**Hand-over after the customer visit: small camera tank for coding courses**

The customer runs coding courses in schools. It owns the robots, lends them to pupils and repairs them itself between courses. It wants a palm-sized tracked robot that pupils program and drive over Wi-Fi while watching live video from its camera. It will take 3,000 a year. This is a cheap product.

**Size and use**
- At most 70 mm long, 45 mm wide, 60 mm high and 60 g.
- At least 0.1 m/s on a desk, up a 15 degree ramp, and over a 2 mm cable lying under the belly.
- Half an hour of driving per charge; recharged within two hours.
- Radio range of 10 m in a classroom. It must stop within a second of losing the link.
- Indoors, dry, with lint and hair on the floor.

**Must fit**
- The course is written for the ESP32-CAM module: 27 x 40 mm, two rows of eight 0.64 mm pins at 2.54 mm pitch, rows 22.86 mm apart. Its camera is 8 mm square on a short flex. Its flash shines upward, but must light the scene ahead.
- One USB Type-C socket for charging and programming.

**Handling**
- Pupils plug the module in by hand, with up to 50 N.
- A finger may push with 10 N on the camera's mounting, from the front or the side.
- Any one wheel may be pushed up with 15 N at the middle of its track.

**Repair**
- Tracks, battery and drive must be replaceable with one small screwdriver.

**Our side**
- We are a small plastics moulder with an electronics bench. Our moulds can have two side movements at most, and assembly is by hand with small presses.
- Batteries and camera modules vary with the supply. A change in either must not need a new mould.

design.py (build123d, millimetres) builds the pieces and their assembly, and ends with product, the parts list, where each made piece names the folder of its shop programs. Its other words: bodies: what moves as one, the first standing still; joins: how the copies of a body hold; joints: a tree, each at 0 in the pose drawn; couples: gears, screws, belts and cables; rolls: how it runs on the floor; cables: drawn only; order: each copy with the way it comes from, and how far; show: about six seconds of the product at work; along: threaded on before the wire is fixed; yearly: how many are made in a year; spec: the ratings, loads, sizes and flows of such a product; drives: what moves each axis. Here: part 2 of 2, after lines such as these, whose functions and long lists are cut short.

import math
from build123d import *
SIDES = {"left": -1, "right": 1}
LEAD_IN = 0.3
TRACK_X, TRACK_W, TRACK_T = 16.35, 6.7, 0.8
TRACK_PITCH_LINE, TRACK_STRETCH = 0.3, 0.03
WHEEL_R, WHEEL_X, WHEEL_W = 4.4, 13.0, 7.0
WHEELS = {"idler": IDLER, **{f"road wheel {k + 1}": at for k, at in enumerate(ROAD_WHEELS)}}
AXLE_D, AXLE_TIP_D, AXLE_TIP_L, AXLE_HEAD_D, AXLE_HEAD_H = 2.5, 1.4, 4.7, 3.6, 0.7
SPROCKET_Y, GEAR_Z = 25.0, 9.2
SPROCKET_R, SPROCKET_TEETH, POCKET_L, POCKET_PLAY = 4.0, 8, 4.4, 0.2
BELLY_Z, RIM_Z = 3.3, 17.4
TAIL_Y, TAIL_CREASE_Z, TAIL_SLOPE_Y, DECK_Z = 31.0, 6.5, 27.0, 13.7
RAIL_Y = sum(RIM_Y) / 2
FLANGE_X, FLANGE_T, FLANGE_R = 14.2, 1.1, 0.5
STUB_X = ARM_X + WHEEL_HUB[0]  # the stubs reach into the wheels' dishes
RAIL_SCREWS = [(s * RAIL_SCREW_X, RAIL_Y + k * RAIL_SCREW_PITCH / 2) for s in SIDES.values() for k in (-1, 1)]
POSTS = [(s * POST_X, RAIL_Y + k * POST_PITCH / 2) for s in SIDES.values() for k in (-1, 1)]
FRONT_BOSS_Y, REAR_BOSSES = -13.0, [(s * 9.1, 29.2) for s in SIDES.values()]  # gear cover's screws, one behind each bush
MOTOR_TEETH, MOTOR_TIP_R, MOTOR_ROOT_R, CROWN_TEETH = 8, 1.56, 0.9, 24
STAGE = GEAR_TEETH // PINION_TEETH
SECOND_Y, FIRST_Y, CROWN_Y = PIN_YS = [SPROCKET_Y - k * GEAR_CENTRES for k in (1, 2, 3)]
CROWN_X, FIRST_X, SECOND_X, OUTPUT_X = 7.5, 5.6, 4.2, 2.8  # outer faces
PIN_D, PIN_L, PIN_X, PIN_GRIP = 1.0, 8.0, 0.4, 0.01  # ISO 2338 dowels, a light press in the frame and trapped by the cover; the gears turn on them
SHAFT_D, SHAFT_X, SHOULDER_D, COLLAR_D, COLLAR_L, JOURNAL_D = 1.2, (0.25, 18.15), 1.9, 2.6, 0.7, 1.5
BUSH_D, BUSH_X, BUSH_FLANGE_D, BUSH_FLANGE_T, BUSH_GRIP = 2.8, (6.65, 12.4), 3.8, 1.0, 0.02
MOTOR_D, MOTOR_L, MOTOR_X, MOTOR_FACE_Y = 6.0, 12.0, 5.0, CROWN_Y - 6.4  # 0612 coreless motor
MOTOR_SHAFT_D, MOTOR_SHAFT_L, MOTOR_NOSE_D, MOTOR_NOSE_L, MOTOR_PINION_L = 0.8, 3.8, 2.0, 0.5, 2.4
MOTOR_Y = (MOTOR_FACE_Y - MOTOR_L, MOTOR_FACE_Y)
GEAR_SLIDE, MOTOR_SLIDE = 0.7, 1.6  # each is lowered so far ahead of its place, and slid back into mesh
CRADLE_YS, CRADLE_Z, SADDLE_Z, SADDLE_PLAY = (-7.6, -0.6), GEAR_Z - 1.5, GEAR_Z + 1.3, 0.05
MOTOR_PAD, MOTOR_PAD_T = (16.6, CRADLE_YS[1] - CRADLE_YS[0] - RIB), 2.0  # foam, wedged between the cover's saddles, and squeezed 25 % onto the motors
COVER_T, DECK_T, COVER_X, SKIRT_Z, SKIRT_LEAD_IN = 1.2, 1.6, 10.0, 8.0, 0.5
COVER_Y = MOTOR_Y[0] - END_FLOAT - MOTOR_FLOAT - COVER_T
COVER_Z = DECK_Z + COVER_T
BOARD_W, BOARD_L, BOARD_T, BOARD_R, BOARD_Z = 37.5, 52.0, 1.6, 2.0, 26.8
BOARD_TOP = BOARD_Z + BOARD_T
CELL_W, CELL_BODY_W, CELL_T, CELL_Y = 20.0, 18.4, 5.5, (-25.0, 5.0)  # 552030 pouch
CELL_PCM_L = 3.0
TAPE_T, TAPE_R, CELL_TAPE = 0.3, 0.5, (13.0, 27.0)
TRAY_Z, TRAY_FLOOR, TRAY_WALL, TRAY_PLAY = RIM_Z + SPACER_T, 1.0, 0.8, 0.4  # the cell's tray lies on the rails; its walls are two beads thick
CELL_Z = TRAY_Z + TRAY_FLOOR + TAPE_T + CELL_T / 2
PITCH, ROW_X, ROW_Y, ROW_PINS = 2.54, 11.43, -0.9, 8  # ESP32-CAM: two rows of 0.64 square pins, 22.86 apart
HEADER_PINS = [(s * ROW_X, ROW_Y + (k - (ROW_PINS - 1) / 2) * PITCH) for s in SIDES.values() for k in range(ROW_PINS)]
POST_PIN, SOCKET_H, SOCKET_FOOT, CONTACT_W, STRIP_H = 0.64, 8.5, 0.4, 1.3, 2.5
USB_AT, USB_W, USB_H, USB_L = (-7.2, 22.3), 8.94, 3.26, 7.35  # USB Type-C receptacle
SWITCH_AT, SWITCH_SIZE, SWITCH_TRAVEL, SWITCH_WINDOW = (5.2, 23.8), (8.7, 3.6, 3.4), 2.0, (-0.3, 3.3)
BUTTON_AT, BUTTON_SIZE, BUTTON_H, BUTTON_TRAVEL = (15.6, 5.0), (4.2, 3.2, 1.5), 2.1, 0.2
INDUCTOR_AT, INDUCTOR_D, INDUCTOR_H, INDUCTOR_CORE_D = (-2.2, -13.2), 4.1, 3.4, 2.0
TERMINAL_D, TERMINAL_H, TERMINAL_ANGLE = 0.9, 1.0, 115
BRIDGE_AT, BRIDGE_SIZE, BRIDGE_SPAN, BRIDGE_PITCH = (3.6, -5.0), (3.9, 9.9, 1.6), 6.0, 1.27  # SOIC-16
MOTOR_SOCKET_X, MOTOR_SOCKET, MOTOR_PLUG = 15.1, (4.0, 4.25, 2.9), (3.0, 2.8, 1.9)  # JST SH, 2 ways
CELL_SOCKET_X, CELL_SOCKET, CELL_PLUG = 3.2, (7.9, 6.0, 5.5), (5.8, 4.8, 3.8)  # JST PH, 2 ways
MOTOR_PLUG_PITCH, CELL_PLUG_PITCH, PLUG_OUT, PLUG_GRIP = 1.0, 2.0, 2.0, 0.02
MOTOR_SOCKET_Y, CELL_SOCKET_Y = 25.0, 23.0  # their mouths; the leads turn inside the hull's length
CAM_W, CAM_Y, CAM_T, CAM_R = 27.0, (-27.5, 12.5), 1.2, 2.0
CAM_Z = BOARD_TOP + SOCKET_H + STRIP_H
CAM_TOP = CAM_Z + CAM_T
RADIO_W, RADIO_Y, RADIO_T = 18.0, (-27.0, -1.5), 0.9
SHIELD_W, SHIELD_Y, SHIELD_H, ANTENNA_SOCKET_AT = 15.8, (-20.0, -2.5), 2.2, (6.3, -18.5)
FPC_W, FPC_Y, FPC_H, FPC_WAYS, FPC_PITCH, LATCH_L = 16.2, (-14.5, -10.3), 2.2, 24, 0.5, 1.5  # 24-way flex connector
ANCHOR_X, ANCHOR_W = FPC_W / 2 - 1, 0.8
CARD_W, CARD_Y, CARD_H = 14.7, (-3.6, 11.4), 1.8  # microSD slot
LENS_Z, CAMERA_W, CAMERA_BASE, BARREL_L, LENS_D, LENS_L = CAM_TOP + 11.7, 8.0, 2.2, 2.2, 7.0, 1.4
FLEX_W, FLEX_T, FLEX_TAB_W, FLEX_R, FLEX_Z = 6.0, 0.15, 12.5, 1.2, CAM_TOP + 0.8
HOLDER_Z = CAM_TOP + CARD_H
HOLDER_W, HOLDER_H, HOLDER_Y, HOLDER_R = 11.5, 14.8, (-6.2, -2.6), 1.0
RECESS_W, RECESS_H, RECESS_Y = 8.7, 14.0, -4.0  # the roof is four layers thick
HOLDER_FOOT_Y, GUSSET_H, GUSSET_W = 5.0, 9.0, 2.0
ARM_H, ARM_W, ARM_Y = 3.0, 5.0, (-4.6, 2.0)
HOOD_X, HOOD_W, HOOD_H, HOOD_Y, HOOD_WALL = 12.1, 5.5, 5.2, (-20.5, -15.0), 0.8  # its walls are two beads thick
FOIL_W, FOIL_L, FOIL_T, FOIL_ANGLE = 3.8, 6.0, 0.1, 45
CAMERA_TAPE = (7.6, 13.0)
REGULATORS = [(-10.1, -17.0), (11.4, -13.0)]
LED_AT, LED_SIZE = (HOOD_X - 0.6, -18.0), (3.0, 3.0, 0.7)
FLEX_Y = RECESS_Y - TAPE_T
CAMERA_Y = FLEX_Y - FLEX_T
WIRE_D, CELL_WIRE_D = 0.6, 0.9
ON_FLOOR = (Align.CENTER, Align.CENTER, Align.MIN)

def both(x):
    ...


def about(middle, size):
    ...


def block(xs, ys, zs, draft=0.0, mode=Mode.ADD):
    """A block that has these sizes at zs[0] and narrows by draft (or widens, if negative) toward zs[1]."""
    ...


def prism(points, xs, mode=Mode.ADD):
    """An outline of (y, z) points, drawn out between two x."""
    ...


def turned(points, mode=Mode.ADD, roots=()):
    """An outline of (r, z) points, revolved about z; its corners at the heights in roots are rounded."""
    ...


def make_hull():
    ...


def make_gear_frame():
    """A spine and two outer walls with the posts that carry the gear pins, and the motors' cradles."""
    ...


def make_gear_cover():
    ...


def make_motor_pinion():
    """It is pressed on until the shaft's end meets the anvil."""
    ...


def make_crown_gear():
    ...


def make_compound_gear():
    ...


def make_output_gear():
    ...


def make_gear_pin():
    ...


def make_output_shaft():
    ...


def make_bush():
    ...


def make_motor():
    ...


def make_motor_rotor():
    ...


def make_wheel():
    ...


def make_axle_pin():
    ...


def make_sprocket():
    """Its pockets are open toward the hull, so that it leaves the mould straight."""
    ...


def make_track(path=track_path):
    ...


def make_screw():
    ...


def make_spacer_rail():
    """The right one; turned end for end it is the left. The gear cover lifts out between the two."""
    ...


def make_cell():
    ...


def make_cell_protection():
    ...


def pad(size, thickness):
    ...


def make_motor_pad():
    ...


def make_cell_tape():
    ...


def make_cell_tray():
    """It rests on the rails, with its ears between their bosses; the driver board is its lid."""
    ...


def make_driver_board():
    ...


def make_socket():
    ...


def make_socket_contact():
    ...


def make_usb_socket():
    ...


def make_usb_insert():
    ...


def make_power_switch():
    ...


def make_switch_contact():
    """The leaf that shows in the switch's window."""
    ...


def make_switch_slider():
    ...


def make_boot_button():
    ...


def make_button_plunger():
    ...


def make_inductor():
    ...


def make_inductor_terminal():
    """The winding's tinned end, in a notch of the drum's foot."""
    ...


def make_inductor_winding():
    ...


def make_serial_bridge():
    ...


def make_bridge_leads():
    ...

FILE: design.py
def lead_socket(size, plug):
    """It hangs under the board with its mouth toward +y; a notch keys the plug."""
    (w, l, h), (pw, pl, ph) = size, plug
    with BuildPart() as socket:
        block(both(w / 2), (-l, 0), (0, -h))
        block(both(pw / 2), (-pl, 0), about(-h / 2, ph), mode=Mode.SUBTRACT)
        block(both(pw / 6 + 0.05), (-pl, 0), (-h, -h / 2), mode=Mode.SUBTRACT)
    return socket.part


def lead_plug(size, plug):
    (_, _, h), (pw, pl, ph) = size, plug
    with BuildPart() as housing:
        block(both((pw + PLUG_GRIP) / 2), (-pl, PLUG_OUT), about(-h / 2, ph + PLUG_GRIP))
        chamfer(housing.faces().sort_by(Axis.Y)[0].edges(), LEAD_IN)
        block(both(pw / 6), (LEAD_IN - pl, PLUG_OUT), (-h + 0.1, -h / 2))
        block(both(pw / 2 + 0.4), (PLUG_OUT - 0.8, PLUG_OUT), about(-h / 2, ph))
    return housing.part


def make_motor_socket():
    return lead_socket(MOTOR_SOCKET, MOTOR_PLUG)


def make_motor_plug():
    return lead_plug(MOTOR_SOCKET, MOTOR_PLUG)


def make_cell_socket():
    return lead_socket(CELL_SOCKET, CELL_PLUG)


def make_cell_plug():
    return lead_plug(CELL_SOCKET, CELL_PLUG)


# ---------------------------------------------------------------- ESP32-CAM with its camera

def make_camera_board():
    with BuildPart() as board:
        with BuildSketch():
            with Locations((0, sum(CAM_Y) / 2)):
                RectangleRounded(CAM_W, CAM_Y[1] - CAM_Y[0], CAM_R)
            with Locations(*HEADER_PINS):
                Rectangle(POST_PIN, POST_PIN, mode=Mode.SUBTRACT)
        extrude(amount=CAM_T)
    return board.part


def make_pin_strip():
    with BuildPart() as strip:
        with BuildSketch():
            with GridLocations(0, PITCH, 1, ROW_PINS):
                RectangleRounded(2.5, PITCH + 0.01, 0.3)
            with GridLocations(0, PITCH, 1, ROW_PINS):
                Rectangle(POST_PIN, POST_PIN, mode=Mode.SUBTRACT)
        extrude(amount=-STRIP_H)
    return strip.part


def make_header_pin():
    with BuildPart() as pin:
        block(both(POST_PIN / 2), both(POST_PIN / 2), (-STRIP_H - 6, CAM_T + 1.5))
        chamfer(pin.faces().sort_by(Axis.Z)[0].edges(), 0.15)
        with Locations((0, 0, CAM_T)):
            Cone(0.85, 0.47, 0.9, align=ON_FLOOR)
    return pin.part


def make_radio_module():
    with BuildPart() as module:
        block(both(RADIO_W / 2), RADIO_Y, (0, -RADIO_T))
        with Locations((1.3, SHIELD_Y[0] - 0.8, -RADIO_T)), GridLocations(1.2, 0, 3, 1):  # the antenna's matching chips
            Box(1.0, 0.5, 0.4, align=(Align.CENTER, Align.CENTER, Align.MAX))
    return module.part


def make_radio_shield():
    with BuildPart() as shield:
        block(both(SHIELD_W / 2), SHIELD_Y, (-RADIO_T, -RADIO_T - SHIELD_H))
        block((1.8, SHIELD_W), (SHIELD_Y[0], SHIELD_Y[0] + 3.5), (0, -2 * SHIELD_H), mode=Mode.SUBTRACT)
        fillet(shield.faces().sort_by(Axis.Z)[0].edges(), 0.3)
    return shield.part


def make_antenna_socket():
    with BuildPart() as socket:
        block(both(1.3), both(1.3), (0, -0.35))
        turned([(0.75, -0.35), (0.75, -1.25), (1, -1.25), (1, -0.35)])
    return socket.part


def make_flex_connector():
    with BuildPart() as connector:
        block(both(FPC_W / 2), FPC_Y, (0, FPC_H))
        block(both(FLEX_TAB_W / 2), (FPC_Y[1] - 2, FPC_Y[1]), about(FLEX_Z - CAM_TOP, FLEX_T), mode=Mode.SUBTRACT)
        block(both(FPC_WAYS * FPC_PITCH / 2), (FPC_Y[0], FPC_Y[0] + 1), (0, 0.3), mode=Mode.SUBTRACT)
        for s in SIDES.values():
            block(about(s * ANCHOR_X, 1.3), (FPC_Y[0], FPC_Y[0] + 1), (0.7, 1.6), mode=Mode.SUBTRACT)
            block(about(s * ANCHOR_X, ANCHOR_W), (FPC_Y[0], FPC_Y[0] + 1), (0, 0.3), mode=Mode.SUBTRACT)
    return connector.part


def make_flex_anchor():
    """A solder foot that is hooked into a pocket at each end of the flex connector."""
    with BuildPart() as anchor:
        block(both(ANCHOR_W / 2), (FPC_Y[0] - 0.15, FPC_Y[0] + 1), (0, 1.0))
        block(both(ANCHOR_W), (FPC_Y[0], FPC_Y[1]), (0.3, 0.7), mode=Mode.SUBTRACT)
    return anchor.part


def make_flex_contacts():
    with BuildPart() as contacts:
        block(both(FPC_WAYS * FPC_PITCH / 2), (FPC_Y[0] + 0.7, FPC_Y[0] + 1), (0, 0.3))
        with BuildSketch(Plane.YZ.offset(-0.1)) as leg:
            Polygon(*[(FPC_Y[0] + y, z) for y, z in ((0.8, 0), (0.8, 0.3), (0, 0.3), (0, 1.6), (-0.25, 1.6), (-0.25, 0.3), (-0.9, 0.3), (-0.9, 0))], align=None)
        tooth = extrude(amount=0.2, dir=(1, 0, 0), mode=Mode.PRIVATE)
        with GridLocations(FPC_PITCH, 0, FPC_WAYS, 1):
            add(tooth)
    return contacts.part


def make_flex_latch():
    with BuildPart() as latch:
        block(both(FPC_W / 2 - 0.3), (FPC_Y[1], FPC_Y[1] + LATCH_L), (0, FPC_H + 0.2))
        block(both(FLEX_TAB_W / 2), (FPC_Y[1], FPC_Y[1] + LATCH_L), (0, FLEX_Z - CAM_TOP + FLEX_T / 2), mode=Mode.SUBTRACT)
    return latch.part


def make_card_slot():
    with BuildPart() as slot:
        block(both(CARD_W / 2), CARD_Y, (0, CARD_H))
        block((-6.2, 5.2), (CARD_Y[0] + 2, CARD_Y[1]), (0.5, CARD_H - 0.3), mode=Mode.SUBTRACT)
    return slot.part


def make_flash_led():
    with BuildPart() as led:
        Box(*LED_SIZE, align=ON_FLOOR)
        with Locations((0, 0, LED_SIZE[2] - 0.1)):
            Cylinder(1.2, 0.1, align=ON_FLOOR, mode=Mode.SUBTRACT)
    return led.part


def make_regulator():
    """SOT-23."""
    with BuildPart() as chip:
        block(both(1.45), both(0.8), (0.1, 1.2), 5)
        for x, way in ((-0.95, -1), (0.95, -1), (0, 1)):
            prism([(way * y, z) for y, z in ((0.7, 0.7), (1.05, 0.7), (1.15, 0.15), (1.4, 0.15), (1.4, 0), (1.0, 0), (0.9, 0.55), (0.7, 0.55))], about(x, 0.4))
    return chip.part


def make_camera_head():
    """Along its optical axis, z."""
    barrel, front = CAMERA_BASE + BARREL_L, CAMERA_BASE + BARREL_L + LENS_L
    with BuildPart() as head:
        Box(CAMERA_W, CAMERA_W, CAMERA_BASE, align=ON_FLOOR)
        turned([(0, CAMERA_BASE), (CAMERA_W / 2 - 0.1, CAMERA_BASE), (CAMERA_W / 2 - 0.1, barrel - 0.15), (CAMERA_W / 2 - 0.25, barrel),
                (LENS_D / 2, barrel), (LENS_D / 2, front), (1.5, front), (0.9, front - 0.6), (0.9, front - 1.2), (0, front - 1.2)])
        with Locations((0, 0, front - 0.5)), PolarLocations(LENS_D / 2 + 0.1, 8):
            Cylinder(0.45, 0.5, align=ON_FLOOR, mode=Mode.SUBTRACT)
    return head.part


def make_camera_lens():
    seat = CAMERA_BASE + BARREL_L + LENS_L - 1.2
    with BuildPart() as lens:
        with BuildSketch(Plane.XZ):
            with BuildLine():
                Polyline((0, seat + 0.75), (0, seat), (0.9, seat), (0.9, seat + 0.5))
                RadiusArc((0.9, seat + 0.5), (0, seat + 0.75), -1.75)
            make_face()
        revolve(axis=Axis.Z)
    return lens.part


def make_camera_flex():
    y, tab_end = FLEX_Y - FLEX_T / 2, FPC_Y[1] + LATCH_L + 0.7
    with BuildPart() as flex:
        with BuildSketch(Plane.YZ):
            with BuildLine():
                FilletPolyline((FPC_Y[1], FLEX_Z), (y, FLEX_Z), (y, LENS_Z), radius=FLEX_R)
            trace(line_width=FLEX_T)
        extrude(amount=FLEX_W / 2, both=True)
        block(both(FLEX_TAB_W / 2), (FPC_Y[1] - 2, tab_end), about(FLEX_Z, FLEX_T))
        block(both(CAMERA_W / 2), (CAMERA_Y, FLEX_Y), about(LENS_Z, CAMERA_W))
    return flex.part


# ---------------------------------------------------------------- camera holder

def hood_slope():
    """The reflector's seat in (y, z): from under the hood's roof, down and back to its foot."""
    top = HOOD_H - HOOD_WALL
    return (HOOD_Y[0], top), (HOOD_Y[0] + top / math.tan(math.radians(FOIL_ANGLE)), 0)


def make_camera_holder():
    with BuildPart() as holder:
        block(both(HOLDER_W / 2), HOLDER_Y, (0, HOLDER_H))
        fillet(holder.faces().sort_by(Axis.Z)[-1].edges().filter_by(Axis.Y), HOLDER_R)
        chamfer(holder.faces().sort_by(Axis.Y)[0].edges().filter_by(lambda e: e.center().Z > 1), LEAD_IN)
        block(both(RECESS_W / 2), (HOLDER_Y[0], RECESS_Y), (0, RECESS_H), mode=Mode.SUBTRACT)
        chamfer(holder.faces().sort_by(Axis.Y)[0].edges().filter_by(Axis.Z).sort_by(Axis.X)[1:3], LEAD_IN)
        # Foot and gusset on the card slot's lid
        block(both(HOLDER_W / 2), (HOLDER_Y[1], HOLDER_FOOT_Y), (0, ARM_H))
        prism([(HOLDER_Y[1], 0), (HOLDER_FOOT_Y - 1, 0), (HOLDER_FOOT_Y - 1, ARM_H), (HOLDER_Y[1], GUSSET_H)], both(GUSSET_W / 2))
        # The arm runs out to the side, then forward to the hood over the flash LED
        inner, outer = about(HOOD_X, ARM_W)
        with BuildSketch() as arm:
            Polygon((HOLDER_W / 2, ARM_Y[0]), (inner, ARM_Y[0]), (inner, HOOD_Y[1]), (outer, HOOD_Y[1]), (outer, ARM_Y[1]), (HOLDER_W / 2, ARM_Y[1]), align=None)
            fillet([v for v in arm.vertices() if v.X > HOLDER_W / 2 + 1 and v.Y > HOOD_Y[1] + 1], 2 * HOLDER_R)
        extrude(amount=ARM_H)
        with BuildPart() as hood:
            block(about(HOOD_X, HOOD_W), HOOD_Y, (0, HOOD_H))
            fillet(hood.faces().sort_by(Axis.Z)[-1].edges().filter_by(Axis.Y), 0.4)
            prism([*hood_slope(), (HOOD_Y[0], 0)], about(HOOD_X, HOOD_W - 2 * HOOD_WALL), Mode.SUBTRACT)
    return holder.part


def make_reflector():
    return pad((FOIL_W, FOIL_L), FOIL_T)


def make_camera_tape():
    return pad(CAMERA_TAPE, TAPE_T)


# ---------------------------------------------------------------- assembly

def outward(s, x, y, z):
    """A piece's z points away from the middle of the hull."""
    return Location((s * x, y, z), (0, s * 90, 0))


def inward(s, x, y):
    return Location((s * x, y, GEAR_Z), (0, -s * 90, 0))


def rearward(s, y):
    return Location((s * MOTOR_X, y, GEAR_Z), (-90, 0, 0))


if __name__ == "__main__":
    sides = list(SIDES.values())
    track, wheel, axle, sprocket, shaft, bush = make_track(), make_wheel(), make_axle_pin(), make_sprocket(), make_output_shaft(), make_bush()
    output, compound, crown, pinion, gear_pin = make_output_gear(), make_compound_gear(), make_crown_gear(), make_motor_pinion(), make_gear_pin()
    motor, rotor, screw, rail = make_motor(), make_motor_rotor(), make_screw(), make_spacer_rail()
    socket, contact, strip, header_pin = make_socket(), make_socket_contact(), make_pin_strip(), make_header_pin()
    motor_socket, motor_plug, regulator = make_motor_socket(), make_motor_plug(), make_regulator()
    terminal, anchor = make_inductor_terminal(), make_flex_anchor()
    on_camera_board, under_camera_board = Location((0, 0, CAM_TOP)), Location((0, 0, CAM_Z))
    at_camera = Location((0, CAMERA_Y, LENS_Z), (90, 0, 0))
    foil_y, foil_z = (sum(pair) / 2 for pair in zip(*hood_slope()))
    assembly = Compound(children=[
        Location() * make_hull(),  # Hull-1
        Location() * make_gear_frame(),  # Gear frame-1
        Location() * make_gear_cover(),  # Gear cover-1
        Location((0, sum(CRADLE_YS) / 2, DECK_Z - MOTOR_PAD_T)) * make_motor_pad(),  # Motor pad-1
        *[Location((s * TRACK_X, 0, 0)) * track for s in sides],  # Track
        *[outward(s, WHEEL_X, *at) * wheel for s in sides for at in WHEELS.values()],  # Wheel
        *[outward(s, STUB_X - AXLE_TIP_L, *at) * axle for s in sides for at in WHEELS.values()],  # Axle pin
        *[outward(s, WHEEL_X, SPROCKET_Y, GEAR_Z) * sprocket for s in sides],  # Sprocket
        *[outward(s, SHAFT_X[0], SPROCKET_Y, GEAR_Z) * shaft for s in sides],  # Output shaft
        *[outward(s, BUSH_X[0], SPROCKET_Y, GEAR_Z) * bush for s in sides],  # Bush
        *[inward(s, OUTPUT_X, SPROCKET_Y) * output for s in sides],  # Output gear
        *[inward(s, x, y) * compound for s in sides for x, y in ((SECOND_X, SECOND_Y), (FIRST_X, FIRST_Y))],  # Compound gear
        *[inward(s, CROWN_X, CROWN_Y) * crown for s in sides],  # Crown gear
        *[outward(s, PIN_X, y, GEAR_Z) * gear_pin for s in sides for y in PIN_YS],  # Gear pin
        *[rearward(s, MOTOR_FACE_Y) * motor for s in sides],  # Motor
        *[rearward(s, MOTOR_FACE_Y) * rotor for s in sides],  # Motor rotor
        *[rearward(s, MOTOR_FACE_Y + MOTOR_SHAFT_L - MOTOR_PINION_L) * pinion for s in sides],  # Motor pinion
        Location((0, FRONT_BOSS_Y, SKIRT_Z + COVER_T)) * screw,  # Screw-1
        *[Location((*at, DECK_Z + DECK_T)) * screw for at in REAR_BOSSES],  # Screw
        *[Location((x, y, RIM_Z - FLANGE_T), (180, 0, 0)) * screw for x, y in RAIL_SCREWS],  # Screw
        *[Location((x, y, BOARD_TOP)) * screw for x, y in POSTS],  # Screw
        *[Location((0, RAIL_Y, RIM_Z), (0, 0, 90 - s * 90)) * rail for s in sides],  # Spacer rail
        Location((0, 0, BOARD_Z)) * make_driver_board(),  # Driver board-1
        Location((0, 0, TRAY_Z)) * make_cell_tray(),  # Cell tray-1
        Location((0, sum(CELL_Y) / 2, TRAY_Z + TRAY_FLOOR)) * make_cell_tape(),  # Cell tape-1
        Location((0, 0, CELL_Z)) * make_cell(),  # Cell-1
        Location((0, 0, CELL_Z)) * make_cell_protection(),  # Cell protection-1
        *[Location((s * ROW_X, ROW_Y, BOARD_TOP)) * socket for s in sides],  # Socket
        *[Location((*at, BOARD_TOP)) * contact for at in HEADER_PINS],  # Socket contact
        Location((*USB_AT, BOARD_TOP)) * make_usb_socket(),  # USB socket-1
        Location((*USB_AT, BOARD_TOP)) * make_usb_insert(),  # USB insert-1
        Location((*SWITCH_AT, BOARD_TOP)) * make_power_switch(),  # Power switch-1
        Location((*SWITCH_AT, BOARD_TOP)) * make_switch_contact(),  # Switch contact-1
        Location((SWITCH_AT[0] + SWITCH_TRAVEL / 2, SWITCH_AT[1], BOARD_TOP)) * make_switch_slider(),  # Switch slider-1
        Location((*BUTTON_AT, BOARD_TOP)) * make_boot_button(),  # Boot button-1
        Location((*BUTTON_AT, BOARD_TOP)) * make_button_plunger(),  # Button plunger-1
        Location((*INDUCTOR_AT, BOARD_TOP)) * make_inductor(),  # Inductor-1
        Location((*INDUCTOR_AT, BOARD_TOP)) * make_inductor_winding(),  # Inductor winding-1
        *[Location((*INDUCTOR_AT, BOARD_TOP)) * at * terminal for at in PolarLocations(INDUCTOR_D / 2 - TERMINAL_D / 4, 2, TERMINAL_ANGLE)],  # Inductor terminal
        Location((*BRIDGE_AT, BOARD_TOP)) * make_serial_bridge(),  # Serial bridge-1
        Location((*BRIDGE_AT, BOARD_TOP)) * make_bridge_leads(),  # Bridge leads-1
        *[Location((s * MOTOR_SOCKET_X, MOTOR_SOCKET_Y, BOARD_Z)) * motor_socket for s in sides],  # Motor socket
        *[Location((s * MOTOR_SOCKET_X, MOTOR_SOCKET_Y, BOARD_Z)) * motor_plug for s in sides],  # Motor plug
        Location((CELL_SOCKET_X, CELL_SOCKET_Y, BOARD_Z)) * make_cell_socket(),  # Cell socket-1
        Location((CELL_SOCKET_X, CELL_SOCKET_Y, BOARD_Z)) * make_cell_plug(),  # Cell plug-1
        under_camera_board * make_camera_board(),  # Camera board-1
        *[Location((s * ROW_X, ROW_Y, CAM_Z)) * strip for s in sides],  # Pin strip
        *[Location((*at, CAM_Z)) * header_pin for at in HEADER_PINS],  # Header pin
        under_camera_board * make_radio_module(),  # Radio module-1
        under_camera_board * make_radio_shield(),  # Radio shield-1
        Location((*ANTENNA_SOCKET_AT, CAM_Z - RADIO_T)) * make_antenna_socket(),  # Antenna socket-1
        on_camera_board * make_flex_connector(),  # Flex connector-1
        on_camera_board * make_flex_contacts(),  # Flex contacts-1
        *[Location((x, 0, CAM_TOP)) * anchor for x in both(ANCHOR_X)],  # Flex anchor
        on_camera_board * make_flex_latch(),  # Flex latch-1
        on_camera_board * make_card_slot(),  # Card slot-1
        Location((*LED_AT, CAM_TOP)) * make_flash_led(),  # Flash LED-1
        *[Location((*at, CAM_TOP)) * regulator for at in REGULATORS],  # Regulator
        Location() * make_camera_flex(),  # Camera flex-1
        at_camera * make_camera_head(),  # Camera head-1
        at_camera * make_camera_lens(),  # Camera lens-1
        Location((0, 0, HOLDER_Z)) * make_camera_holder(),  # Camera holder-1
        Location((0, RECESS_Y, HOLDER_Z + RECESS_H / 2), (90, 0, 0)) * make_camera_tape(),  # Camera tape-1
        Location((HOOD_X, foil_y, HOLDER_Z + foil_z), (180 - FOIL_ANGLE, 0, 0)) * make_reflector(),  # Reflector-1
    ])


# ---------------------------------------------------------------- product

def copies(piece, first, last):
    return [f"{piece}-{k}" for k in range(first, last + 1)]


OLIVE, BLACK = "#4f5339 plastic", "#1d1c1e plastic"
MOTOR = "coreless DC motor 0612, 3.7 V 0.4 W, 25000 rpm, with knurled shaft and leads"
CELL = "lithium polymer cell 552030, 3.7 V 300 mAh, 5 C grade, with protection circuit that cuts off at 3.0 V and 3 A"
CAMERA_UNIT = "ESP32-CAM module 5 V 1.2 W with OV2640 camera"
SOCKET = "pin socket 1 x 8, 2.54 pitch, 3 A"
USB = "USB Type-C receptacle, 16 pins, 5 V 3 A"
SWITCH = "slide switch SPDT, right angle, 6 V 0.3 A"
BUTTON = "tactile switch 4 x 3, 12 V 50 mA"
INDUCTOR = "power inductor CD43, 4.7 uH 1.7 A"
BRIDGE = "CH340C USB serial bridge, SOIC-16, 5 V"


def bought(name, material, finish, grams):
    return {"bought": name, "material": material, "finish": finish, "grams": grams}


pieces = {
    "Hull": {"folder": "hull", "material": "ABS", "finish": OLIVE},
    "Gear frame": {"folder": "gear_frame", "material": "acetal (POM)", "finish": BLACK},
    "Gear cover": {"folder": "gear_cover", "material": "acetal (POM)", "finish": BLACK},
    "Motor pad": {"folder": "motor_pad", "material": "foam", "finish": "black rubber"},
    "Track": {"folder": "track", "material": "rubber NR", "finish": "#3b3637 rubber"},
    "Wheel": {"folder": "wheel", "material": "ABS", "finish": OLIVE},
    "Axle pin": {"folder": "axle_pin", "material": "bolt steel 23MnB4", "finish": "nickel steel"},
    "Sprocket": {"folder": "sprocket", "material": "ABS", "finish": OLIVE},
    "Output shaft": {"folder": "output_shaft", "material": "bolt steel 23MnB4", "finish": "nickel steel"},
    "Bush": {"folder": "bush", "material": "PA6", "finish": BLACK},
    "Output gear": {"folder": "output_gear", "material": "acetal (POM)", "finish": "white plastic"},
    # Nylon, since acetal doesn't fill the thin pinions
    "Compound gear": {"folder": "compound_gear", "material": "PA6", "finish": "white plastic"},
    "Crown gear": {"folder": "crown_gear", "material": "PA6", "finish": "white plastic"},
    "Motor pinion": {"folder": "motor_pinion", "material": "PA6", "finish": "white plastic"},
    "Spacer rail": {"folder": "spacer_rail", "material": "PLA", "finish": "#77787d plastic"},
    "Cell tray": {"folder": "cell_tray", "material": "PLA", "finish": "#77787d plastic"},
    "Driver board": {"folder": "driver_board", "material": "FR4", "finish": "#8fae6a plastic"},
    # The tapes are acrylic adhesive on a PET carrier, and the reflector's film is sold metallised
    "Cell tape": {"folder": "cell_tape", "material": "PET", "finish": "#2f6b4a plastic"},
    "Camera holder": {"folder": "camera_holder", "material": "PLA", "finish": "#25d07f plastic"},
    "Camera tape": {"folder": "camera_tape", "material": "PET", "finish": "clear"},
    "Reflector": {"folder": "reflector", "material": "PET", "finish": "gold"},
    "Screw": {"bought": "TAPPING 1.7x5", "finish": "nickel steel"},
    "Gear pin": {"bought": "ISO2338 1x8", "finish": "stainless steel"},
    "Motor": bought(MOTOR, "steel", "nickel steel", 1.45),
    "Motor rotor": bought(MOTOR, "steel", "steel", 0.05),
    "Cell": bought(CELL, "aluminium laminate", "aluminium", 6.6),
    "Cell protection": bought(CELL, "polyimide", "#c98a1c plastic", 0.4),
    "Socket": bought(SOCKET, "PA6", "#ffdf3c plastic", 0.4),
    "Socket contact": bought(SOCKET, "phosphor bronze", "tin", 0.03),
    "USB socket": bought(USB, "stainless steel 304", "stainless steel", 0.5),
    "USB insert": bought(USB, "PA6", "#3a3a42 plastic", 0.2),
    "Power switch": bought(SWITCH, "PA6", "#2b2727 plastic", 0.3),
    "Switch contact": bought(SWITCH, "phosphor bronze", "tin", 0.004),
    "Switch slider": bought(SWITCH, "PA6", BLACK, 0.05),
    "Boot button": bought(BUTTON, "PA6", "#4a4a4e plastic", 0.05),
    "Button plunger": bought(BUTTON, "PA6", BLACK, 0.01),
    "Inductor": bought(INDUCTOR, "ferrite", "#2b2828 plastic", 0.15),
    "Inductor winding": bought(INDUCTOR, "copper", "copper", 0.05),
    "Inductor terminal": bought(INDUCTOR, "copper", "tin", 0.005),
    "Serial bridge": bought(BRIDGE, "epoxy", BLACK, 0.1),
    "Bridge leads": bought(BRIDGE, "copper", "tin", 0.05),
    "Motor socket": bought("JST SH socket SM02B-SRSS-TB, 1 A", "PA6", "#efe6cf plastic", 0.05),
    "Motor plug": bought("JST SH plug SHR-02V-S-B, 1 A", "PA6", "white plastic", 0.03),
    "Cell socket": bought("JST PH socket S2B-PH-SM4-TB, 2 A", "PA6", "#efe6cf plastic", 0.25),
    "Cell plug": bought("JST PH plug PHR-2, 2 A", "PA6", "white plastic", 0.1),
    "Camera board": bought(CAMERA_UNIT, "FR4", "#b4b79a plastic", 2.7),
    "Pin strip": bought(CAMERA_UNIT, "PA6", BLACK, 0.15),
    "Header pin": bought(CAMERA_UNIT, "brass", "tin", 0.04),
    "Radio module": bought(CAMERA_UNIT, "FR4", "#6f6348 plastic", 1.0),
    "Radio shield": bought(CAMERA_UNIT, "nickel silver", "nickel steel", 1.2),
    "Antenna socket": bought(CAMERA_UNIT, "brass", "gold", 0.02),
    "Flex connector": bought(CAMERA_UNIT, "PA6", "#f6ecd6 plastic", 0.15),
    "Flex contacts": bought(CAMERA_UNIT, "phosphor bronze", "tin", 0.05),
    "Flex anchor": bought(CAMERA_UNIT, "brass", "tin", 0.005),
    "Flex latch": bought(CAMERA_UNIT, "PA6", "#3a332e plastic", 0.04),
    "Card slot": bought(CAMERA_UNIT, "stainless steel 304", "stainless steel", 0.6),
    "Flash LED": bought(CAMERA_UNIT, "silicone", "#fbf8e4 plastic", 0.02),
    "Regulator": bought(CAMERA_UNIT, "epoxy", BLACK, 0.01),
    "Camera flex": bought(CAMERA_UNIT, "polyimide", "#a8500f plastic", 0.05),
    "Camera head": bought(CAMERA_UNIT, "PC", "#29272a plastic", 0.35),
    "Camera lens": bought(CAMERA_UNIT, "glass", "#14182e plastic", 0.01),
}

bodies = {"frame": ["Hull-1"], "power slider": ["Switch slider-1"], "boot plunger": ["Button plunger-1"]}
joints = [
    {"name": "power switch", "type": "slide", "on": "frame", "moves": "power slider", "at": [*SWITCH_AT, BOARD_TOP + 2], "axis": [-1, 0, 0],
     "range": [0, SWITCH_TRAVEL], "holds_by": ["Switch slider-1", "Power switch-1"]},
    {"name": "boot button", "type": "slide", "on": "frame", "moves": "boot plunger", "at": [*BUTTON_AT, BOARD_TOP + 1], "axis": [0, 0, -1],
     "range": [0, BUTTON_TRAVEL], "holds_by": ["Button plunger-1", "Boot button-1"]},
]
joins, couples, drives, gear_steps, motor_steps, wheel_steps, track_steps = [], [], [], [], [], [], []

for n, (side, s) in enumerate(SIDES.items(), 1):
    drive, out, up = f"{side} sprocket", [s, 0, 0], [0, 0, 1]
    shaft_n, output_n, sprocket_n, track_n, bush_n = (f"{p}-{n}" for p in ("Output shaft", "Output gear", "Sprocket", "Track", "Bush"))
    motor_n, rotor_n, pinion_n = (f"{p}-{n}" for p in ("Motor", "Motor rotor", "Motor pinion"))
    bodies[drive] = [sprocket_n, shaft_n, output_n]
    joints.append({"name": drive, "type": "hinge", "on": "frame", "moves": drive, "at": [s * TRACK_X, SPROCKET_Y, GEAR_Z], "axis": [1, 0, 0]})
    joins += [[shaft_n, output_n, "press"], [shaft_n, sprocket_n, "press"], [rotor_n, pinion_n, "press"]]
    # The motor (9.2 ohm, 1.06 mN m/A) gives 0.085 mN m at 0.1 A and 0.138 at the bridges' limit of 0.15 A, through 81 : 1 at 58 %; 308 rpm is 139 mm/s of track
    drives.append({"joint": drive, "by": [motor_n, rotor_n], "rated": 0.004, "peak": 0.0065, "speed": 1850, "brake": False})

    gear_steps += [{"group": drive, "steps": [{"put": [shaft_n]}, {"put": [output_n], "from": [-s, 0, 0], "travel": 4},
                                              {"put": [bush_n], "from": out, "travel": 13}, {"put": [sprocket_n], "from": out, "travel": 8}]},
                   {"put": [f"@{drive}"], "from": up, "travel": 8}]
    before, gear_before = drive, output_n
    gears = [*copies("Compound gear", 2 * n - 1, 2 * n), f"Crown gear-{n}"]
    for name, gear_n, pin_n, y in zip(("second gear", "first gear", "crown gear"), gears, copies("Gear pin", 3 * n - 2, 3 * n), PIN_YS):
        name = f"{side} {name}"
        bodies[name] = [gear_n]
        joints.append({"name": name, "type": "hinge", "on": "frame", "moves": name, "at": [s * MOTOR_X, y, GEAR_Z], "axis": [1, 0, 0]})
        joins.append([pin_n, "Gear frame-1", "press"])
        couples.append({"follows": name, "drive": before, "ratio": -STAGE, "between": [gear_n, gear_before]})
        gear_steps += [{"put": [gear_n], "path": [[0, -GEAR_SLIDE, 0], [0, 0, 10]]}, {"put": [pin_n], "from": out, "travel": 21}]
        before, gear_before = name, gear_n
    name = f"{side} rotor"
    bodies[name] = [rotor_n, pinion_n]
    joints.append({"name": name, "type": "hinge", "on": "frame", "moves": name, "at": [s * MOTOR_X, MOTOR_FACE_Y, GEAR_Z], "axis": [0, 1, 0]})
    couples.append({"follows": name, "drive": before, "ratio": s * CROWN_TEETH // MOTOR_TEETH, "between": [pinion_n, gear_before]})
    motor_steps += [{"group": name, "steps": [{"put": [motor_n, rotor_n]}, {"put": [pinion_n], "from": [0, 1, 0], "travel": 4}]},
                    {"put": [f"@{name}"], "path": [[0, -MOTOR_SLIDE, 0], [0, 0, 14]]}]

    first, last = len(WHEELS) * (n - 1) + 1, len(WHEELS) * n
    for (name, at), wheel_n, axle_n in zip(WHEELS.items(), copies("Wheel", first, last), copies("Axle pin", first, last)):
        name = f"{side} {name}"
        bodies[name] = [wheel_n]
        joints.append({"name": name, "type": "hinge", "on": "frame", "moves": name, "at": [s * TRACK_X, *at], "axis": [1, 0, 0]})
        joins.append([axle_n, "Hull-1", "press"])
        couples.append({"follows": name, "drive": drive, "between": [wheel_n, sprocket_n], "belt": track_n})
        wheel_steps += [{"group": name, "steps": [{"put": [wheel_n]}, {"put": [axle_n], "from": out, "travel": 12}]}, {"put": [f"@{name}"], "from": out, "travel": 12}]
    track_steps.append({"put": [track_n], "from": out, "travel": 10})  # stretched over the wheels' rims

SOLDERED = ["USB socket-1", "Power switch-1", "Boot button-1", "Inductor-1", "Bridge leads-1", "Motor socket-1", "Motor socket-2", "Cell socket-1"]
CONTACTS, PINS = copies("Socket contact", 1, 2 * ROW_PINS), copies("Header pin", 1, 2 * ROW_PINS)
CAMERA_PARTS = ["Camera board-1", *copies("Pin strip", 1, 2), *PINS, "Radio module-1", "Radio shield-1", "Antenna socket-1", "Flex connector-1",
                "Flex contacts-1", *copies("Flex anchor", 1, 2), "Flex latch-1", "Card slot-1", "Flash LED-1", *copies("Regulator", 1, 2),
                "Camera flex-1", "Camera head-1", "Camera lens-1"]
joins += [[part, "Driver board-1", "solder"] for part in SOLDERED + CONTACTS]
# Pins and plugs hold by sprung contacts and detents, and pull out by hand
joins += [[pin_n, contact_n, "press"] for pin_n, contact_n in zip(PINS, CONTACTS)]
joins += [["Motor plug-1", "Motor socket-1", "press"], ["Motor plug-2", "Motor socket-2", "press"], ["Cell plug-1", "Cell socket-1", "press"]]
# As bought: the USB shell is crimped on its insert; the protection board is welded to the cell's tabs and taped
joins += [["USB socket-1", "USB insert-1", "crimp"], ["Cell protection-1", "Cell-1", "glue"]]

# The holder is bonded with epoxy; tapes and reflector are self-adhesive
joins += [["Camera holder-1", "Card slot-1", "glue"], ["Cell tape-1", "Cell tray-1", "glue"], ["Cell-1", "Cell tape-1", "glue"],
          ["Camera tape-1", "Camera holder-1", "glue"], ["Camera flex-1", "Camera tape-1", "glue"], ["Reflector-1", "Camera holder-1", "glue"]]

ABOVE, BELOW, BEHIND = [0, 0, 1], [0, 0, -1], [0, 1, 0]
order = [
    {"put": ["Hull-1"]},
    {"group": "gearbox", "steps": [{"put": ["Gear frame-1"]}, *gear_steps]},
    {"put": ["@gearbox"], "from": ABOVE, "travel": 15},
    *motor_steps,
    {"group": "cover", "steps": [{"put": ["Gear cover-1"]}, {"put": ["Motor pad-1"], "from": BELOW, "travel": 8}]},
    {"put": ["@cover"], "from": ABOVE, "travel": 12},
    {"put": copies("Screw", 1, 3), "from": ABOVE, "travel": 15},
    {"put": copies("Spacer rail", 1, 2), "from": ABOVE, "travel": 8},
    {"put": copies("Screw", 4, 7), "from": BELOW, "travel": 20},
    *wheel_steps,
    *track_steps,
    {"group": "battery", "steps": [
        {"put": ["Cell tray-1"]},
        {"put": ["Cell tape-1"], "from": ABOVE, "travel": 8},
        {"put": ["Cell-1", "Cell protection-1"], "from": ABOVE, "travel": 10}]},
    {"put": ["@battery"], "from": ABOVE, "travel": 12},
    {"group": "driver", "steps": [
        {"put": ["Driver board-1"]},
        {"put": ["Serial bridge-1", "Bridge leads-1"], "from": ABOVE, "travel": 5},
        {"put": ["Inductor-1", "Inductor winding-1", *copies("Inductor terminal", 1, 2)], "from": ABOVE, "travel": 5},
        {"put": ["USB socket-1", "USB insert-1"], "from": ABOVE, "travel": 5},
        {"put": ["Power switch-1", "Switch contact-1", "Switch slider-1"], "from": ABOVE, "travel": 5},
        {"put": ["Boot button-1", "Button plunger-1"], "from": ABOVE, "travel": 5},
        {"put": ["Motor socket-1", "Motor socket-2", "Cell socket-1"], "from": BELOW, "travel": 6},
        {"put": ["Socket-1", *CONTACTS[:ROW_PINS]], "from": ABOVE, "travel": 8},
        {"put": ["Socket-2", *CONTACTS[ROW_PINS:]], "from": ABOVE, "travel": 8}]},
    {"put": ["@driver"], "from": ABOVE, "travel": 12},
    {"put": copies("Screw", 8, 11), "from": ABOVE, "travel": 15},
    {"put": ["Motor plug-1", "Motor plug-2", "Cell plug-1"], "from": BEHIND, "travel": 12},
    {"group": "holder", "steps": [
        {"put": ["Camera holder-1"]},
        {"put": ["Reflector-1"], "from": [0, -1, -1], "travel": 8},
        {"put": ["Camera tape-1"], "from": [0, -1, 0], "travel": 6}]},
    {"group": "camera", "steps": [{"put": CAMERA_PARTS}, {"put": ["@holder"], "path": [[0, 4, 0], [0, 0, 20]]}]},
    {"put": ["@camera"], "from": ABOVE, "travel": 10},
]

# Supply
#   VBUS   USB socket, 5 V 0.3 A: TP4056 charger, 255 mA into the cell, stopped by a thermistor over the cell's end;
#          a USBLC6-2SC6 at the socket clamps VBUS and both data lines
#   VBAT   cell, 3.7 V, 0.5 A running and 0.9 A while both motors start (it is rated 1.5 A), through its protection circuit, which
#          opens at 3.0 V until the cell is charged again, two 26 AWG leads, the PH plug (2 A) and a resettable fuse (holds 1.1 A, trips at 2.2)
#   VSW    VBAT behind the AO3401A load switch (4 A), which the slide switch works: it is the stop, and cuts drives and step-up
#   +5V    MT3608 step-up from VSW, 0.2 A running and 0.35 A peak: camera module through the sockets (3 A a pin), CH340C serial bridge, power lamp
# Left motor   DRV8847 bridge A (IO14, IO15), 0.1 A running, chopped at 0.15 A, two 30 AWG leads to the left SH plug (1 A)
# Right motor  DRV8847 bridge B (IO12, IO13), 0.1 A running, chopped at 0.15 A, two 30 AWG leads to the right SH plug (1 A)
# Camera       24-way flex to the camera board, 3.3 V; flash LED on IO4; boot button on IO0
# There are no brakes or encoders: the bridges short the motors, and sleep unless IO2 is high; the firmware drops it 0.5 s after the link is lost.
FORWARD, BACK = [0, -1, 0], [0, 1, 0]
OVER_COVER_Z, LEADS_RISE_Y = COVER_Z + 0.8, 14.0
RED, DARK = "#a01828 plastic", "#1c1c26 plastic"


def lead(d, finish, points):
    return {"d": d, "finish": finish, "through": [["frame", list(at), list(way)] for at, way in points]}


def motor_lead(s, k, finish, loop, lane):
    """From the end cap (k: 1 the outer lead, -1 the inner), round a loop in the bow, back over the cover and round to its plug."""
    start_x, plug_x = s * (MOTOR_X + k), s * (MOTOR_SOCKET_X - k * MOTOR_PLUG_PITCH / 2)
    plug_y, plug_z, r = MOTOR_SOCKET_Y + PLUG_OUT, BOARD_Z - MOTOR_SOCKET[2] / 2, 2.7 - k * MOTOR_PLUG_PITCH / 2
    return lead(WIRE_D, finish, [
        ((start_x, MOTOR_Y[0], GEAR_Z), FORWARD), ((start_x, COVER_Y - 1, GEAR_Z), FORWARD), *loop,
        ((lane, COVER_Y, OVER_COVER_Z), BACK), ((plug_x - 2 * s * r - s * 1.2, LEADS_RISE_Y, OVER_COVER_Z), BACK),
        ((plug_x - 2 * s * r, plug_y + 0.3, plug_z), BACK), ((plug_x - s * r, plug_y + 0.3 + r, plug_z), [s, 0, 0]), ((plug_x, plug_y, plug_z), FORWARD)])


def cell_lead(k, finish):
    """From the protection board, past the socket and round to its plug."""
    plug_y, plug_z, r = CELL_SOCKET_Y + PLUG_OUT, BOARD_Z - CELL_SOCKET[2] / 2, 4.1 + k * CELL_PLUG_PITCH / 2
    plug_x = CELL_SOCKET_X + k * CELL_PLUG_PITCH / 2
    lane = plug_x - 2 * r
    return lead(CELL_WIRE_D, finish, [
        ((lane, CELL_Y[1] + CELL_PCM_L, CELL_Z), BACK), ((lane, plug_y + 0.3, plug_z), BACK),
        ((plug_x - r, plug_y + 0.3 + r, plug_z), [1, 0, 0]), ((plug_x, plug_y, plug_z), FORWARD)])


cables = [
    motor_lead(-1, 1, RED, [((-7.0, -16.0, 12.2), [-0.4, 0, 1])], -8.4),
    motor_lead(-1, -1, RED, [((-2.8, -16.6, 12.4), [0.1, 0, 1])], -3.4),
    motor_lead(1, 1, RED, [((7.0, -15.6, 10.2), [0.1, -1, 0.4]), ((4.0, -18.6, 12.0), [-1, 0, 0.3]), ((0.8, -15.0, 14.4), [-0.1, 1, 0.5])], 0.6),
    motor_lead(1, -1, DARK, [((1.6, -19.0, 12.2), [-0.3, 0, 1])], -0.6),
    cell_lead(-1, RED),
    cell_lead(1, DARK),
]


def run(mm):
    """The sprockets' angle after so much track has passed."""
    return round(math.degrees(mm / (SPROCKET_R + TRACK_PITCH_LINE)))


def travel(left, right):
    return {"roll": (left + right) / 2, "left sprocket": run(left), "right sprocket": run(right)}


product = {
    "name": "Mini ESP32-CAM tracked robot",
    "yearly": 3000,
    "pieces": pieces,
    "bodies": bodies,
    "joins": joins,
    "joints": joints,
    "couples": couples,
    "drives": drives,
    "rolls": {"along": FORWARD, "wheels": []},
    "cables": cables,
    "order": order,
    "show": [
        {"move": {"power switch": SWITCH_TRAVEL}, "seconds": 0.5},
        {"move": travel(70, 70), "seconds": 1.6},
        {"light": True, "seconds": 0.6},
        {"move": travel(85, 55), "seconds": 0.9},
        {"move": travel(70, 70), "seconds": 0.9},
        {"move": travel(0, 0), "seconds": 1.6},
    ],
    "spec": {
        "size": [2 * (WHEEL_X + WHEEL_W), None, HOLDER_Z + HOLDER_H],
        "grams": 45,
        "volts": 3.7, "watts": 1.9, "run_hours": 0.5,
        "loads": [*[{"joint": d["joint"], "newton_metres": d["peak"]} for d in drives],
                  {"on": "Driver board-1", "newtons": 50, "way": BELOW},  # a hand plugs the camera board in
                  {"on": "Camera holder-1", "newtons": 10, "way": BACK, "at": [0, HOLDER_Y[0], HOLDER_Z + HOLDER_H]},  # a finger, or a knock
                  {"on": "Camera holder-1", "newtons": 10, "way": [-1, 0, 0], "at": [HOOD_X + HOOD_W / 2, sum(HOOD_Y) / 2, HOLDER_Z + ARM_H]},
                  {"on": "Sprocket-1", "newtons": 15, "way": ABOVE}],
    },
}
